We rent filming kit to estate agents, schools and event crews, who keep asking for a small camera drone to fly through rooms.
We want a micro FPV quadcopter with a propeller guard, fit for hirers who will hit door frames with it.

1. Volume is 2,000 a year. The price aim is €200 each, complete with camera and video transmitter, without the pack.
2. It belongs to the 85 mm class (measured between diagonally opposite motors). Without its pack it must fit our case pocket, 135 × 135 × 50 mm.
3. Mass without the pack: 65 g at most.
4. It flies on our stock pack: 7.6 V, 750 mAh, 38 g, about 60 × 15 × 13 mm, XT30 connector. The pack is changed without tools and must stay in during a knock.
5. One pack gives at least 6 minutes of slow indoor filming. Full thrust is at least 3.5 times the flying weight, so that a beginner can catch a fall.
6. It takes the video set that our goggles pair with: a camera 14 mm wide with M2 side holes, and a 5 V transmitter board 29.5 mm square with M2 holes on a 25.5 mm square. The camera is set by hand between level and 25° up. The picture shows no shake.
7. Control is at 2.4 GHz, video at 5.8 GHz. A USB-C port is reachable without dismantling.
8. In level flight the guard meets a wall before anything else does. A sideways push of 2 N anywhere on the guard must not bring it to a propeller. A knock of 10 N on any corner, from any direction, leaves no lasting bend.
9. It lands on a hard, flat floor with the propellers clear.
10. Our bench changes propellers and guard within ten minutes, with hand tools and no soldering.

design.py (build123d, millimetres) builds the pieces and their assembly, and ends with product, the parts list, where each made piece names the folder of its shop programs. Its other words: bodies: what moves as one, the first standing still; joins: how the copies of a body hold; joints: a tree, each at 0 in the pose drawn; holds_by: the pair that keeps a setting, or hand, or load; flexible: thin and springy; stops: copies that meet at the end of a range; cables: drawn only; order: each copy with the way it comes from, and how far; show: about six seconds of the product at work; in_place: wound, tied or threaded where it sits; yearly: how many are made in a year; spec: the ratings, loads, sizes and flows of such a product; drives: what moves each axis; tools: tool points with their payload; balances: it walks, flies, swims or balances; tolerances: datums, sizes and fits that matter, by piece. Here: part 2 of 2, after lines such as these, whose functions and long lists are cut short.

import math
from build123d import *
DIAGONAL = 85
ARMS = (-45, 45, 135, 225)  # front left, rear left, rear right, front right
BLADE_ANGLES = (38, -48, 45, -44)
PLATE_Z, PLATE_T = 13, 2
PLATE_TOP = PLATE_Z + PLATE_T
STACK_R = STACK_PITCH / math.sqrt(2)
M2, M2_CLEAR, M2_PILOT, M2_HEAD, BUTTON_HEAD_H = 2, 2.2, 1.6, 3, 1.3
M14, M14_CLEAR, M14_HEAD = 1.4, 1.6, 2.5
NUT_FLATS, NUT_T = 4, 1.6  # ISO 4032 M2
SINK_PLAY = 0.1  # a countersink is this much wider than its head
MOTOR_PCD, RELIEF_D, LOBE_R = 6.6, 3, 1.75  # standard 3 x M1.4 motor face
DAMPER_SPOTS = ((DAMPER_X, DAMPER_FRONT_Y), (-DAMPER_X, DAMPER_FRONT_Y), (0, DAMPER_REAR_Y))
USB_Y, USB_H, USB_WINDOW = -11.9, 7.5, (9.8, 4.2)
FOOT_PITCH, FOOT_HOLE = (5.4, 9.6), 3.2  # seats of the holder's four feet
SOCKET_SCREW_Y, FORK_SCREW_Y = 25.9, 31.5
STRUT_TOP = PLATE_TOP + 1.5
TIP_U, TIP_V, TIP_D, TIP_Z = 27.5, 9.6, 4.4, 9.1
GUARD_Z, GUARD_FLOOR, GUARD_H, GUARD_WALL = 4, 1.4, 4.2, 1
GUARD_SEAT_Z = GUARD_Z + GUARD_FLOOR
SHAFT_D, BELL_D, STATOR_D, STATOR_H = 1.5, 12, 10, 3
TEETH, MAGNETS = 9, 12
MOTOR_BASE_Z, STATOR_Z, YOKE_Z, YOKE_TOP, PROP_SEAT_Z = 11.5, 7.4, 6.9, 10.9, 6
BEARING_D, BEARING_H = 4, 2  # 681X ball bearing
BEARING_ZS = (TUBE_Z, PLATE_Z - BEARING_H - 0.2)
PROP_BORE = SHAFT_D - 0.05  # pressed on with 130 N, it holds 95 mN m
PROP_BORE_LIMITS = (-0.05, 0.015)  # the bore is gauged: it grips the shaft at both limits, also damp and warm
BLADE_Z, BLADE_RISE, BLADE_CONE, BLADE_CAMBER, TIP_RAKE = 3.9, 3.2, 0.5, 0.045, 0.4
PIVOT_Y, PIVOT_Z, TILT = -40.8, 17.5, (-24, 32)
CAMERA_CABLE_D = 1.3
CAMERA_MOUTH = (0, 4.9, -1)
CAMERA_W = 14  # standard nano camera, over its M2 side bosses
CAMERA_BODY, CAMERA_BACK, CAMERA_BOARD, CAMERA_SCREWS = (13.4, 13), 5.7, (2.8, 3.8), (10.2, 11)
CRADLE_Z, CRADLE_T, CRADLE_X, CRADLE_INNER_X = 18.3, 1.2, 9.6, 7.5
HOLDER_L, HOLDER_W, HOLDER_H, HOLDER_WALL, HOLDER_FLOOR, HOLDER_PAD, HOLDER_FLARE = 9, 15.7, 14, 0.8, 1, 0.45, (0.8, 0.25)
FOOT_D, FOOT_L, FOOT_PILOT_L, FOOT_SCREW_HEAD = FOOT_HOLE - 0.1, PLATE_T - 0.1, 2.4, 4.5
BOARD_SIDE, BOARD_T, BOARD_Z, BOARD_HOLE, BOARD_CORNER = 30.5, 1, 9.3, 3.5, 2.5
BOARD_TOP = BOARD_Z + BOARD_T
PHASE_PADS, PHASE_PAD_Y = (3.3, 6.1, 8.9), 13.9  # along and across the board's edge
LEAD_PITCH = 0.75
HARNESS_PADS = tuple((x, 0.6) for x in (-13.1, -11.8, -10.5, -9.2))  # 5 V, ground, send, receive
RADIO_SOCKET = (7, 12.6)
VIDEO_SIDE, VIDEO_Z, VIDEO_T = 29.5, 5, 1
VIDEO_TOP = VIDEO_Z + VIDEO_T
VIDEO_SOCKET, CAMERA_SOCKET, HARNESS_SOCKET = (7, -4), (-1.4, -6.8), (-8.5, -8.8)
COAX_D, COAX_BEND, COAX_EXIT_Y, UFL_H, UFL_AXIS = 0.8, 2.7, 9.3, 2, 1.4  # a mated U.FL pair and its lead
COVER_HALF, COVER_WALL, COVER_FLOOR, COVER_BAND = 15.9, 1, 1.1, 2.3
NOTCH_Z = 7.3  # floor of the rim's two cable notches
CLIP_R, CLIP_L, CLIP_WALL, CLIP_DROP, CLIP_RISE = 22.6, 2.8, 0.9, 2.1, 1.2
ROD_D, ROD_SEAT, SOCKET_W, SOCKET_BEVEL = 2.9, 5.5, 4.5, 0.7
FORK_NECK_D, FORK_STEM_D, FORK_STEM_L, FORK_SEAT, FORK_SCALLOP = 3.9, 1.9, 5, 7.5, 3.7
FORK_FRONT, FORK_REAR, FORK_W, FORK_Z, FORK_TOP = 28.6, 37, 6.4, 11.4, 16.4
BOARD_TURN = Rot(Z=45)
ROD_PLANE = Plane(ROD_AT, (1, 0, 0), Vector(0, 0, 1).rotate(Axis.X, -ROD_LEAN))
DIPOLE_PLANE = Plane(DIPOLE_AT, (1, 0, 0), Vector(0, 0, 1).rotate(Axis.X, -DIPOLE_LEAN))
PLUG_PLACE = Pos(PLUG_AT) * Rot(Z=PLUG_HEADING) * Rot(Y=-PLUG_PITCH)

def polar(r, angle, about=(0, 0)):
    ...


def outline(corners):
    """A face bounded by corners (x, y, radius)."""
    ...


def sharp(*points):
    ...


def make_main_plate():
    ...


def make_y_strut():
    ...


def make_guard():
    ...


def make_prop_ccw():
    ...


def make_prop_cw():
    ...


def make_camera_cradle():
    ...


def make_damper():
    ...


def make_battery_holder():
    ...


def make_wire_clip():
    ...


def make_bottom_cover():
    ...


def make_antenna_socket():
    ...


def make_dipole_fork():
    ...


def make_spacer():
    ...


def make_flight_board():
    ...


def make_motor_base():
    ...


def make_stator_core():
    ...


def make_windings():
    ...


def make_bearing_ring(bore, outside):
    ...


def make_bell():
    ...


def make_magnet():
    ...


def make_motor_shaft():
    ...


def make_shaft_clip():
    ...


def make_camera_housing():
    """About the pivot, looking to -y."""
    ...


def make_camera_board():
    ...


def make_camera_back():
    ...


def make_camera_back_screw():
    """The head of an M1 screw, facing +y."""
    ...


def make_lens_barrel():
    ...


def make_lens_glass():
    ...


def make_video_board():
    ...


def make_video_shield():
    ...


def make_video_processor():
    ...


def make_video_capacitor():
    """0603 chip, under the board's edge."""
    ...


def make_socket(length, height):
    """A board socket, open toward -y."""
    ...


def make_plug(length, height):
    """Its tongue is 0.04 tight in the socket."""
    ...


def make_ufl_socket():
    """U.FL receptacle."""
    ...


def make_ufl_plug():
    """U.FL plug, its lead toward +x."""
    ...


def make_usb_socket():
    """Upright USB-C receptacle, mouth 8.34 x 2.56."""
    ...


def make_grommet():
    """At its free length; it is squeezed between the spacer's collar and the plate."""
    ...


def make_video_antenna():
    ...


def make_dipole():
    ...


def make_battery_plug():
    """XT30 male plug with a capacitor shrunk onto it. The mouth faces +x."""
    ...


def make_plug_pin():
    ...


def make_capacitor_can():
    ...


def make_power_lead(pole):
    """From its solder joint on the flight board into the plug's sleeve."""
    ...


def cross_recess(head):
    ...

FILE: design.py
def make_sunk_screw(d, head, length):
    """Countersunk micro screw with a cross recess; its top lies on z = 0."""
    with BuildPart() as screw:
        with BuildSketch(Plane.XZ):
            rim = SINK_PLAY / 2
            add(sharp((0, 0), (head / 2, 0), (head / 2, -rim), (d / 2, -rim - (head - d) / 2), (d / 2, 0.2 - length), (d / 2 - 0.2, -length), (0, -length)))
        revolve(axis=Axis.Z)
        with BuildSketch():
            add(cross_recess(head))
        extrude(amount=-0.2 * head, mode=Mode.SUBTRACT)
    return screw.part


def make_nut():
    with BuildPart() as nut:
        with BuildSketch():
            RegularPolygon(NUT_FLATS / 2, 6, major_radius=False)
            Circle(M2 / 2, mode=Mode.SUBTRACT)
        extrude(amount=NUT_T)
    return nut.part


def make_wafer_screw(length, head=M2_HEAD, hexagon=False):
    """M2 wafer head screw with a cross recess or a hexagon socket."""
    with BuildPart() as screw:
        with BuildSketch(Plane.XZ):
            add(outline([(0, 0.6, 0), (head / 2, 0.6, 0.2), (head / 2, 0, 0), (M2 / 2, 0, 0), (M2 / 2, 0.2 - length, 0), (M2 / 2 - 0.2, -length, 0), (0, -length, 0)]))
        revolve(axis=Axis.Z)
        with BuildSketch(Plane.XY.offset(0.6)):
            if hexagon:
                RegularPolygon(0.65, 6, major_radius=False)
            else:
                add(cross_recess(M2_HEAD))
        extrude(amount=-0.5, mode=Mode.SUBTRACT)
    return screw.part


def make_button_screw(length):
    """M2 button head screw with a hexagon socket."""
    with BuildPart() as screw:
        with BuildSketch(Plane.XZ):
            with BuildLine():
                Polyline((0.9, BUTTON_HEAD_H), (0, BUTTON_HEAD_H), (0, -length), (M2 / 2 - 0.2, -length), (M2 / 2, 0.2 - length), (M2 / 2, 0), (1.75, 0), (1.75, 0.3))
                RadiusArc((1.75, 0.3), (0.9, BUTTON_HEAD_H), -1.6)
            make_face()
        revolve(axis=Axis.Z)
        with BuildSketch(Plane.XY.offset(BUTTON_HEAD_H)):
            RegularPolygon(0.65, 6, major_radius=False)
        extrude(amount=-0.8, mode=Mode.SUBTRACT)
    return screw.part


# ---- Places
MOTORS = [Rot(Z=a) * Pos(DIAGONAL / 2, 0) for a in ARMS]
ROTORS = [Pos(polar(DIAGONAL / 2, a)) * Rot(Z=turn) for a, turn in zip(ARMS, BLADE_ANGLES)]
STACK = [Pos(polar(STACK_R, a)) for a in (0, 90, 180, 270)]
CAMERA = Pos(0, PIVOT_Y, PIVOT_Z)
VIDEO_RF = BOARD_TURN * Pos(*VIDEO_SOCKET, VIDEO_TOP) * Rot(Z=-90)
RADIO_RF = BOARD_TURN * Pos(*RADIO_SOCKET, BOARD_TOP) * Rot(Z=45)
CAMERA_PORT = BOARD_TURN * Pos(*CAMERA_SOCKET, VIDEO_TOP)
HARNESS_PORT = BOARD_TURN * Pos(*HARNESS_SOCKET, VIDEO_TOP) * Rot(Z=180)

if __name__ == "__main__":
    strut, clip, damper, grommet, spacer = make_y_strut(), make_wire_clip(), make_damper(), make_grommet(), make_spacer()
    prop_ccw, prop_cw = make_prop_ccw(), make_prop_cw()
    base, core, windings, bell, magnet, shaft, shaft_clip = make_motor_base(), make_stator_core(), make_windings(), make_bell(), make_magnet(), make_motor_shaft(), make_shaft_clip()
    outer_ring, inner_ring = make_bearing_ring(2.5, BEARING_D), make_bearing_ring(SHAFT_D, 2.4)
    motor_screw, stack_screw, camera_screw = make_sunk_screw(M14, M14_HEAD, 5), make_sunk_screw(M2, M2_HEAD, 14), make_wafer_screw(5)
    guard_screw, ufl_socket, ufl_plug, plug_pin = make_button_screw(4), make_ufl_socket(), make_ufl_plug(), make_plug_pin()
    socket_screw, holder_screw, back_screw, chip = make_wafer_screw(6, 4, hexagon=True), make_wafer_screw(2, FOOT_SCREW_HEAD), make_camera_back_screw(), make_video_capacitor()
    assembly = Compound(children=[
        Location() * make_main_plate(),  # Main plate-1
        Location() * make_guard(),  # Guard-1
        *[place * strut for place in MOTORS],  # Y strut
        *[place * prop_ccw for place in ROTORS[0::2]],  # Prop CCW
        *[place * prop_cw for place in ROTORS[1::2]],  # Prop CW
        *[place * base for place in MOTORS],  # Motor base
        *[place * core for place in MOTORS],  # Stator core
        *[place * windings for place in MOTORS],  # Stator windings
        *[place * Pos(Z=z) * outer_ring for place in MOTORS for z in BEARING_ZS],  # Bearing outer ring
        *[place * Pos(Z=z) * inner_ring for place in ROTORS for z in BEARING_ZS],  # Bearing inner ring
        *[place * bell for place in ROTORS],  # Motor bell
        *[place * Rot(Z=k * 360 / MAGNETS) * magnet for place in ROTORS for k in range(MAGNETS)],  # Rotor magnet
        *[place * shaft for place in ROTORS],  # Motor shaft
        *[place * shaft_clip for place in ROTORS],  # Shaft clip
        *[place * Pos(*polar(MOTOR_PCD / 2, a), STRUT_TOP) * motor_screw for place in MOTORS for a in (0, 120, 240)],  # Motor screw
        *[place * Pos(TIP_U, v, GUARD_Z) * Rot(X=180) * guard_screw for place in MOTORS for v in (TIP_V, -TIP_V)],  # Guard screw
        *[Rot(Z=a) * Pos(CLIP_R, 0) * clip for a in ARMS],  # Wire clip
        Location() * make_battery_holder(),  # Battery holder-1
        *[place * Pos(Z=PLATE_Z) * Rot(X=180) * holder_screw for place in GridLocations(*FOOT_PITCH, 2, 2)],  # Holder screw
        BOARD_TURN * Pos(Z=BOARD_Z) * make_flight_board(),  # Flight board-1
        Pos(0, USB_Y, BOARD_TOP) * make_usb_socket(),  # USB socket-1
        *[place * grommet for place in STACK],  # Grommet
        *[place * Pos(Z=VIDEO_TOP) * spacer for place in STACK],  # Spacer
        BOARD_TURN * make_video_board(),  # Video board-1
        BOARD_TURN * make_video_shield(),  # Video shield-1
        BOARD_TURN * make_video_processor(),  # Video processor-1
        *[BOARD_TURN * Rot(Z=a) * Pos(VIDEO_SIDE / 2 - 0.9, y, VIDEO_Z) * chip for a in (0, 90, 180, 270) for y in (-6, 3.5)],  # Video capacitor
        CAMERA_PORT * make_socket(7, 1.4),  # Camera socket-1
        CAMERA_PORT * make_plug(7, 1.4),  # Camera plug-1
        HARNESS_PORT * make_socket(5.5, 1.6),  # Harness socket-1
        HARNESS_PORT * make_plug(5.5, 1.6),  # Harness plug-1
        *[place * ufl_socket for place in (VIDEO_RF, RADIO_RF)],  # Antenna receptacle
        *[place * ufl_plug for place in (VIDEO_RF, RADIO_RF)],  # Antenna plug
        BOARD_TURN * make_bottom_cover(),  # Bottom cover-1
        *[place * Pos(Z=PLATE_TOP) * stack_screw for place in STACK],  # Stack screw
        *[Pos(spot) * damper for spot in DAMPER_SPOTS],  # Damper
        Location() * make_camera_cradle(),  # Camera cradle-1
        CAMERA * make_camera_housing(),  # Camera housing-1
        CAMERA * make_camera_board(),  # Camera sensor board-1
        CAMERA * make_camera_back(),  # Camera back-1
        *[CAMERA * Pos(x * CAMERA_SCREWS[0] / 2, CAMERA_BACK - 0.8, z * CAMERA_SCREWS[1] / 2) * back_screw for x in (1, -1) for z in (1, -1)],  # Camera back screw
        CAMERA * make_lens_barrel(),  # Lens barrel-1
        CAMERA * make_lens_glass(),  # Lens glass-1
        *[CAMERA * Rot(Y=turn) * Pos(Z=CRADLE_X) * camera_screw for turn in (90, -90)],  # Camera screw
        Location() * make_antenna_socket(),  # Antenna socket-1
        Pos(0, SOCKET_SCREW_Y, PLATE_TOP) * socket_screw,  # Socket screw-1
        ROD_PLANE.location * make_video_antenna(),  # Video antenna-1
        Location() * make_dipole_fork(),  # Dipole fork-1
        Pos(0, FORK_SCREW_Y, FORK_TOP) * make_button_screw(5),  # Fork screw-1
        Pos(0, FORK_SCREW_Y, PLATE_Z - NUT_T) * make_nut(),  # Fork nut-1
        DIPOLE_PLANE.location * make_dipole(),  # Dipole-1
        PLUG_PLACE * make_battery_plug(),  # Battery plug-1
        *[PLUG_PLACE * Pos(0, y) * plug_pin for y in (2.5, -2.5)],  # Plug pin
        PLUG_PLACE * make_capacitor_can(),  # Capacitor-1
        Location() * make_power_lead(0),  # Plus lead-1
        Location() * make_power_lead(1),  # Minus lead-1
    ])


# ---- Product
MOTOR = "brushless outrunner motor 1003, 14800 KV, 2S, 7 A peak, shaft 1.5"
NANO_CAMERA = "digital nano FPV camera 14 mm, 1080p"
VIDEO_UNIT = "5.8 GHz digital video transmitter board 25.5 x 25.5, 5 V 4 W"
POWER_PLUG = "XT30 plug 30 A with solder cups, 16 V capacitor and shrink sleeve"
ROTOR_NAMES = ("front left rotor", "rear left rotor", "rear right rotor", "front right rotor")
PROPS = ("Prop CCW-1", "Prop CW-1", "Prop CCW-2", "Prop CW-2")
SENSE = (1, -1, 1, -1)  # seen from above
CAMERA_PARTS = ["Camera housing-1", "Camera sensor board-1", "Camera back-1", "Lens barrel-1", "Lens glass-1", *(f"Camera back screw-{k + 1}" for k in range(4))]
PLUG_PARTS, PLUG_LEADS = ["Battery plug-1", "Plug pin-1", "Plug pin-2", "Capacitor-1"], ["Plus lead-1", "Minus lead-1"]


def copies(name, count, group=0):
    return [f"{name}-{group * count + k + 1}" for k in range(count)]


def stator_parts(k):
    return [f"Motor base-{k + 1}", f"Stator core-{k + 1}", f"Stator windings-{k + 1}", *copies("Bearing outer ring", 2, k)]


def rotor_parts(k):
    return [f"Motor bell-{k + 1}", f"Motor shaft-{k + 1}", f"Shaft clip-{k + 1}", *copies("Bearing inner ring", 2, k), *copies("Rotor magnet", MAGNETS, k)]


def screw(name, d, pitch, start, length, grams):
    return {"bought": name, "material": "steel", "finish": "blackened steel", "grams": grams, "threads": [{"male": True, "d": d, "pitch": pitch, "from": [0, 0, -start], "to": [0, 0, -length]}]}


def part(unit, material, finish, grams, **more):
    return {"bought": unit, "material": material, "finish": finish, "grams": grams, **more}


def way(place, *stations, body="frame"):
    """Stations (point, direction) of a cable, given in the frame of place."""
    turn = Location((0, 0, 0), place.orientation)
    return [[body, [round(c, 2) for c in (place * Pos(point)).position], [round(c, 3) for c in (turn * Pos(Vector(heading).normalized())).position]] for point, heading in stations]


def motor_lead(arm, phase):
    """Under the arm and through its clip, then in a loop over the board to its pad. The loop lets the frame stand 24 above the board while it is soldered."""
    side = 1 if arm in (-45, 135) else -1  # the pads lie toward the board's left or right corner
    v, z = (1 - phase) * LEAD_PITCH, PLATE_Z - LEAD_PITCH / 2
    first, last, r = v - 1.7, PHASE_PADS[phase], 2.1 + phase * LEAD_PITCH
    u = PHASE_PAD_Y - 1.5
    stations = (((DIAGONAL / 2 - 4.2, v, STATOR_Z + STATOR_H + 0.6), (-1, 0, 0.4)), ((DIAGONAL / 2 - 9, v, z), (-1, 0, 0)), ((CLIP_R - CLIP_L, v, z), (-1, 0, 0)), ((u, first, z), (-1, 0, 0)),
                ((u - r, first + r, z - 0.2), (0, 1, -0.1)), *[((u - r, last - r, z - 0.4), (0, 1, -0.1))] * (phase > 0), ((u, last, z - 1), (1, 0, -0.3)), ((PHASE_PAD_Y, last, BOARD_TOP + 0.5), (1, 0, -0.9)))
    return way(Rot(Z=arm), *(((x, side * y, z), (dx, side * dy, dz)) for (x, y, z), (dx, dy, dz) in stations))


def harness_wire(k):
    """30 long: from its land under the flight board in a loop to the plug, which is pushed in while the boards lie side by side."""
    x, y, z, r = -8.2, 7.2, VIDEO_TOP + 0.8, 4.2 - 0.7 * k
    return [*way(BOARD_TURN, ((*HARNESS_PADS[k], BOARD_Z - 0.3), (0, 1, -0.3)), ((x - r, y, z + 0.5), (0, 1, -0.1)), ((x, y + r, z), (1, 0, 0)), ((x + r, y, z), (0, -1, 0)), ((x + r, 2, z), (0, -1, 0))),
            *way(HARNESS_PORT, ((k - 1.5, -2.3, 0.8), (0, 1, 0)))]


RF_MOUTH = ((2.3, 0, UFL_AXIS), (1, 0, 0))
# The camera's cable has no spare length: from its notch it rises, over 2 clear of the blades, to the groove in the camera's back.
CAMERA_CABLE = [*way(CAMERA_PORT, ((0, -2.3, 0.7), (0, -1, 0))), *way(BOARD_TURN, *(((CAMERA_SOCKET[0], y, NOTCH_Z + CAMERA_CABLE_D / 2), (0, -1, 0)) for y in (COVER_WALL - COVER_HALF, -COVER_HALF))),
                *way(Location(), ((11.7, -16.2, 8.5), (-0.05, -1, 0.2)), ((9.4, -21.5, 9.5), (-0.6, -1, 0.15)), ((3.2, -30.6, 10.6), (-0.65, -1, 0.15))),
                *way(CAMERA, (CAMERA_MOUTH, (0, 0, 1)), body="camera")]
VIDEO_COAX = [*way(VIDEO_RF, RF_MOUTH, ((2.3 + COAX_BEND, COAX_BEND, UFL_AXIS), (0, 1, 0)), ((2.3, 2 * COAX_BEND, UFL_AXIS), (-1, 0, 0))),
              *way(BOARD_TURN, ((VIDEO_SOCKET[0] + 2 * COAX_BEND, COAX_EXIT_Y - COAX_BEND, NOTCH_Z + 0.5), (0, 1, 0)), ((COVER_HALF - 0.8, COAX_EXIT_Y, NOTCH_Z + 0.5), (1, 0, 0)), ((COVER_HALF, COAX_EXIT_Y, NOTCH_Z + 0.5), (1, 0, 0))),
              *way(Location(), ((5.6, 20.5, 8.5), (-0.05, 1, 0.5))), *way(ROD_PLANE.location, ((0, 0, -11.5), (-0.1, 0, 1)), ((0, 0, -ROD_SEAT), (0, 0, 1)))]
RADIO_COAX = [*way(RADIO_RF, RF_MOUTH), *way(Location(), ((-4, 22, 10.2), (0, 1, -0.2)), ((-3.9, 28, 9.8), (0.05, 1, 0.05)), ((-2.8, 35.3, 10.35), (0.25, 1, 0.3)), ((-1.2, 38.1, 14.4), (0.3, 0.05, 1))),
              *way(DIPOLE_PLANE.location, ((0, 0.3, -FORK_STEM_L), (0, -0.7, 1)))]


product = {
    "name": "85 mm ductless pusher FPV quadcopter with prop guard",
    "yearly": 2000,
    "pieces": {
        "Main plate": {"folder": "main_plate", "material": "aluminium 7075-T6", "finish": "black anodised"},
        "Guard": {"folder": "guard", "material": "TPU", "finish": "#7b2fb0 plastic"},
        "Y strut": {"folder": "y_strut", "material": "aluminium 7075-T6", "finish": "gold anodised", "threads": [
            {"male": False, "d": M2, "pitch": 0.4, "from": [TIP_U, v, GUARD_SEAT_Z], "to": [TIP_U, v, TIP_Z]} for v in (TIP_V, -TIP_V)]},
        "Prop CCW": {"folder": "prop_ccw", "material": "PA6", "finish": "#55555a plastic"},
        "Prop CW": {"folder": "prop_cw", "material": "PA6", "finish": "#55555a plastic"},
        "Camera cradle": {"folder": "camera_cradle", "material": "aluminium 6061-T6", "finish": "black anodised"},
        "Damper": {"folder": "damper", "material": "silicone", "finish": "black rubber"},
        "Battery holder": {"folder": "battery_holder", "material": "TPU", "finish": "black plastic"},  # pad-printed on top in yellow, which the model leaves out: DISARM BEFORE TOUCHING
        "Wire clip": {"folder": "wire_clip", "material": "acetal (POM)", "finish": "black plastic", "flexible": True},
        "Bottom cover": {"folder": "bottom_cover", "material": "PA6", "finish": "black plastic"},
        "Antenna socket": {"folder": "antenna_socket", "material": "TPU", "finish": "black plastic"},
        "Dipole fork": {"folder": "dipole_fork", "material": "TPU", "finish": "black plastic"},
        "Spacer": {"folder": "spacer", "material": "aluminium 6061-T6", "finish": "aluminium"},
        "Flight board": {"folder": "flight_board", "material": "FR4", "finish": "black plastic"},
        "Motor base": part(MOTOR, "aluminium", "#4a2470 paint", 0.3, threads=[
            {"male": False, "d": M14, "pitch": 0.3, "from": [*polar(MOTOR_PCD / 2, a), PLATE_Z], "to": [*polar(MOTOR_PCD / 2, a), MOTOR_BASE_Z]} for a in (0, 120, 240)]),
        "Stator core": part(MOTOR, "silicon steel", "#55705f paint", 0.8),
        "Stator windings": part(MOTOR, "copper", "copper", 0.7),
        "Bearing outer ring": part(MOTOR, "steel", "steel", 0.09),
        "Bearing inner ring": part(MOTOR, "steel", "steel", 0.04),
        "Motor bell": part(MOTOR, "aluminium and steel", "gold anodised", 0.7),
        "Rotor magnet": part(MOTOR, "neodymium", "nickel", 0.04),
        "Motor shaft": part(MOTOR, "stainless steel", "stainless steel", 0.17),
        "Shaft clip": part(MOTOR, "steel", "steel", 0.006),
        "Camera housing": part(NANO_CAMERA, "aluminium", "black anodised", 1.1, threads=[
            {"male": False, "d": M2, "pitch": 0.4, "from": [side * CAMERA_W / 2, 0, 0], "to": [side * (CAMERA_W / 2 - 3.3), 0, 0]} for side in (1, -1)]),
        "Camera sensor board": part(NANO_CAMERA, "FR4", "#b9bb98 plastic", 0.6),
        "Camera back": part(NANO_CAMERA, "aluminium", "black anodised", 0.6),
        "Camera back screw": part(NANO_CAMERA, "steel", "blackened steel", 0.01),
        "Lens barrel": part(NANO_CAMERA, "aluminium", "black anodised", 0.9),
        "Lens glass": part(NANO_CAMERA, "glass", "#1f4a40 plastic", 0.3),
        "Video board": part(VIDEO_UNIT, "FR4", "#8f9470 plastic", 3.6),
        "Video shield": part(VIDEO_UNIT, "nickel silver", "black paint", 2.4),
        "Video processor": part(VIDEO_UNIT, "epoxy", "black plastic", 0.6),
        "Video capacitor": part(VIDEO_UNIT, "ceramic", "#8a7a62 plastic", 0.005),
        "Camera socket": part(VIDEO_UNIT, "phosphor bronze", "nickel", 0.08),
        "Harness socket": part(VIDEO_UNIT, "nylon", "white plastic", 0.1),
        "Camera plug": part("20-pin micro-coaxial camera cable with shielded plug", "phosphor bronze", "nickel", 0.08),
        "Harness plug": part("4-wire harness with keyed 1.0 mm plug, 1 A", "nylon", "white plastic", 0.04),
        "Antenna receptacle": part("U.FL receptacle", "brass", "brass", 0.02),
        "Antenna plug": part("U.FL plug on 0.8 mm coaxial lead", "brass", "brass", 0.04),
        "USB socket": part("USB-C receptacle, upright", "stainless steel", "stainless steel", 0.6),
        "Video antenna": part("5.8 GHz brass sleeve antenna, 3 dBi", "brass", "black plastic", 0.9),
        "Dipole": part("2.4 GHz T dipole antenna", "copper wire in PVC", "black plastic", 0.6),
        "Battery plug": part(POWER_PLUG, "nylon", "black plastic", 0.9),
        "Plug pin": part(POWER_PLUG, "brass", "brass", 0.13),
        "Capacitor": part(POWER_PLUG, "aluminium", "aluminium", 0.1),
        "Plus lead": part("silicone wire 20 AWG, red", "tinned copper wire", "#9c1c1c plastic", 0.18),
        "Minus lead": part("silicone wire 20 AWG, black", "tinned copper wire", "black plastic", 0.18),
        "Grommet": part("silicone damping grommet 2.7 x 5.5 for a 3.5 mm hole", "silicone", "black rubber", 0.05),
        "Motor screw": screw("countersunk screw M1.4 x 5, cross recess, with thread lock patch", M14, 0.3, 0.6, 5, 0.07),
        "Guard screw": screw("button head socket screw M2 x 4, with thread lock patch", M2, 0.4, 0, 4, 0.14),
        "Stack screw": screw("countersunk thread-forming screw M2 x 14, cross recess", M2, -0.4, 0.6, 14, 0.33),
        "Camera screw": screw("wafer head screw M2 x 5, cross recess, with thread lock patch", M2, 0.4, 0, 5, 0.14),
        "Socket screw": screw("thread-forming wafer head socket screw M2 x 6, head 4", M2, -0.4, 0, 6, 0.19),
        "Holder screw": screw("thread-forming wafer head screw M2 x 2, head 4.5, cross recess", M2, -0.4, 0, 2, 0.11),
        "Fork screw": screw("button head socket screw M2 x 5, with thread lock patch", M2, 0.4, 0, 5, 0.16),
        "Fork nut": {"bought": "ISO4032 M2", "finish": "blackened steel"},
    },
    "bodies": {"frame": [], **{name: [*rotor_parts(k), PROPS[k]] for k, name in enumerate(ROTOR_NAMES)}, "camera": [*CAMERA_PARTS, *copies("Camera screw", 2)]},
    "joins": [
        *([PROPS[k], f"Motor shaft-{k + 1}", "press"] for k in range(4)),
        *([c, "Main plate-1", "snap"] for c in (*copies("Wire clip", 4), *copies("Damper", 3))),
        *(["Camera cradle-1", c, "snap"] for c in copies("Damper", 3)),
        *([c, "Flight board-1", "snap"] for c in copies("Grommet", 4)),
        ["USB socket-1", "Flight board-1", "solder"], ["Antenna receptacle-2", "Flight board-1", "solder"], ["Antenna receptacle-1", "Video board-1", "solder"],
        *([c, "Video board-1", "solder"] for c in ("Video shield-1", "Video processor-1", "Camera socket-1", "Harness socket-1", *copies("Video capacitor", 8))),
        *([lead, end, "solder"] for lead in PLUG_LEADS for end in ("Flight board-1", "Battery plug-1")),
        ["Antenna plug-1", "Antenna receptacle-1", "press"], ["Antenna plug-2", "Antenna receptacle-2", "press"],  # a U.FL plug clicks into a groove
        ["Camera plug-1", "Camera socket-1", "press"], ["Harness plug-1", "Harness socket-1", "press"],
        ["Video antenna-1", "Antenna socket-1", "press"], ["Dipole-1", "Dipole fork-1", "press"],
    ],
    "joints": [
        *({"name": name, "type": "hinge", "on": "frame", "moves": name, "at": [*polar(DIAGONAL / 2, a), STATOR_Z], "axis": [0, 0, 1]} for name, a in zip(ROTOR_NAMES, ARMS)),
        {"name": "camera tilt", "type": "hinge", "on": "frame", "moves": "camera", "at": [0, PIVOT_Y, PIVOT_Z], "axis": [-1, 0, 0], "range": list(TILT), "holds_by": ["Camera cradle-1", "Camera housing-1"]},
    ],
    "stops": [{"joint": "camera tilt", "at": TILT[0], "between": ["Camera back-1", "Main plate-1"]},
              {"joint": "camera tilt", "at": TILT[1], "between": ["Camera back-1", "Camera cradle-1"]}],
    # 0.65 mN m per ampere: 4 A rated, 7 A peak. The prop takes 1 mN m to hover at 24,500 rpm, and 4.4 for 100 g of thrust at 50,000
    "drives": [{"joint": name, "by": [f"Stator core-{k + 1}", f"Motor bell-{k + 1}"], "rated": 0.0026, "peak": 0.0045, "speed": 300000} for k, name in enumerate(ROTOR_NAMES)],
    "tools": [{"on": "Battery holder-1", "at": [0, 0, PLATE_TOP + HOLDER_H / 2], "payload_kg": 0.038}],  # the 750 mAh pack
    "balances": True,
    # Rails. Battery, 7.6 V: two-cell pack, XT30 plug, 20 AWG leads, 1 milliohm shunt; 17 A rated, 29 A peak.
    #   5 V, 2 A: step-down converter on the flight board; the video board and its camera take 0.8 A.
    #   3.3 V, 0.5 A: regulator fed from the 5 V or from USB; controller, gyro, barometer, receiver and the four motor processors take 0.1 A.
    # Each motor: its own three-phase bridge of 12 A FETs, with push-pull drivers for the high sides, on the flight board, by three 28 AWG leads under its arm; 4 A rated, 7 A peak. It is commutated and braked by that bridge, without an encoder.
    # Gyro and barometer: on the flight board's SPI bus. Camera: micro-coaxial cable to the video board. Video board: 5 V, ground and a serial pair by the harness.
    # Antennas: a coaxial lead each, the rod to the video board and the dipole to the receiver.
    # Stop: the controller shuts all bridges on disarm or loss of link; the XT30 plug is the isolator.
    # Such craft have no fuse: the controller measures the pack's current and voltage, and warns before the cells are flat.
    "cables": [
        *({"d": 0.7, "finish": "black rubber", "through": motor_lead(a, phase)} for a in ARMS for phase in range(3)),
        *({"d": 0.6, "finish": f"{colour} plastic", "through": harness_wire(k)} for k, colour in enumerate(("red", "black", "white", "grey"))),
        {"d": CAMERA_CABLE_D, "finish": "black rubber", "through": CAMERA_CABLE},
        *({"d": COAX_D, "finish": "black rubber", "through": coax} for coax in (VIDEO_COAX, RADIO_COAX)),
    ],
    "tolerances": {name: {"features": [{"at": [0, 0, BLADE_Z], "d": PROP_BORE, "size": list(PROP_BORE_LIMITS)}]} for name in ("Prop CCW", "Prop CW")},
    "order": [
        # The rod's lead is fed through its socket while its plug is still free; the socket then hangs on that lead until it is screwed to the tail.
        {"group": "rod", "steps": [
            {"put": ["Antenna socket-1"]},
            {"put": ["Video antenna-1"], "from": list(ROD_PLANE.z_dir), "travel": 10}]},
        # The stack is built in the cover, whose corners locate the video board and the spacers' collars. The cables drop into its notches.
        {"put": ["Bottom cover-1"]},
        {"group": "video board", "steps": [
            {"put": ["Video board-1", "Video shield-1", "Video processor-1", "Camera socket-1", "Harness socket-1", *copies("Video capacitor", 8)]},
            {"put": ["Antenna receptacle-1"], "from": [0, 0, 1], "travel": 5},
            {"put": ["Antenna plug-1"], "from": [0, 0, 1], "travel": 5},
            {"put": ["Camera plug-1"], "from": [1, -1, 0], "travel": 10},
            {"put": ["Harness plug-1"], "from": [-1, 1, 0], "travel": 10}]},
        {"put": ["@video board"], "from": [0, 0, 1], "travel": 10},
        {"group": "flight board", "steps": [
            {"put": ["Flight board-1"]},
            {"put": ["USB socket-1", "Antenna receptacle-2"], "from": [0, 0, 1], "travel": 5},
            *({"put": [lead], "from": [0, 0, 1], "travel": 10} for lead in PLUG_LEADS),
            {"put": ["Antenna plug-2"], "from": [0, 0, 1], "travel": 5},
            {"put": copies("Grommet", 4), "from": [0, 0, 1], "travel": 6},
            {"put": copies("Spacer", 4), "from": [0, 0, -1], "travel": 8}]},
        {"put": ["@flight board"], "from": [0, 0, 1], "travel": 10},
        {"group": "frame", "steps": [
            {"put": ["Main plate-1"]},
            {"put": ["Battery holder-1"], "from": [0, 0, 1], "travel": 8},
            {"put": copies("Holder screw", 4), "from": [0, 0, -1], "travel": 8},
            *(step for k in range(4) for step in (
                {"put": [*stator_parts(k), *rotor_parts(k)], "from": [0, 0, -1], "travel": 10},
                {"put": [f"Y strut-{k + 1}"], "from": [0, 0, 1], "travel": 15},
                {"put": copies("Motor screw", 3, k), "from": [0, 0, 1], "travel": 8}))]},
        {"put": ["@frame"], "from": [0, 0, 1], "travel": 20},  # the nose window passes over the bare ends of the battery leads
        {"put": copies("Stack screw", 4), "from": [0, 0, 1], "travel": 18},
        {"put": PLUG_PARTS, "from": [0.7, 0.5, 0.5], "travel": 12},  # soldered to them above the plate, and sleeved

        {"put": copies("Wire clip", 4), "from": [0, 0, -1], "travel": 8},
        {"put": ["@rod"], "from": [0, 0, -1], "travel": 12},  # its posts rise on either side of the tail
        {"put": ["Socket screw-1"], "from": [0, 0, 1], "travel": 12},
        {"put": ["Dipole fork-1"], "from": [0, 1, 0], "travel": 10},
        {"put": ["Fork nut-1"], "from": [0, 0, -1], "travel": 6},
        {"put": ["Fork screw-1"], "from": [0, 0, 1], "travel": 12},
        {"put": ["Dipole-1"], "in_place": "threaded"},  # its wire arms are bowed and fed through the eyes, then its stem is pressed into the seat
        {"put": copies("Damper", 3), "from": [0, 0, 1], "travel": 8},
        {"put": ["Camera cradle-1"], "from": [0, 0, 1], "travel": 8},
        {"put": CAMERA_PARTS, "from": [0, 0, -1], "travel": 15},  # it hangs on its cable under the plate, and rises between the lugs
        {"put": ["Camera screw-1"], "from": [1, 0, 0], "travel": 10},
        {"put": ["Camera screw-2"], "from": [-1, 0, 0], "travel": 10},
        {"put": ["Guard-1"], "from": [0, 0, -1], "travel": 12},
        {"put": copies("Guard screw", 8), "from": [0, 0, -1], "travel": 8},
        {"put": list(PROPS), "from": [0, 0, -1], "travel": 10},
    ],
    "show": [
        {"move": {"camera tilt": 30}, "seconds": 1},
        {"move": {"camera tilt": 15}, "seconds": 0.6},
        {"move": {name: 360 * sense for name, sense in zip(ROTOR_NAMES, SENSE)}, "seconds": 1.2, "steady": True},
        {"move": {name: 3600 * sense for name, sense in zip(ROTOR_NAMES, SENSE)}, "seconds": 3.4, "steady": True},
    ],
    "spec": {"grams": 60, "volts": 7.6},
}
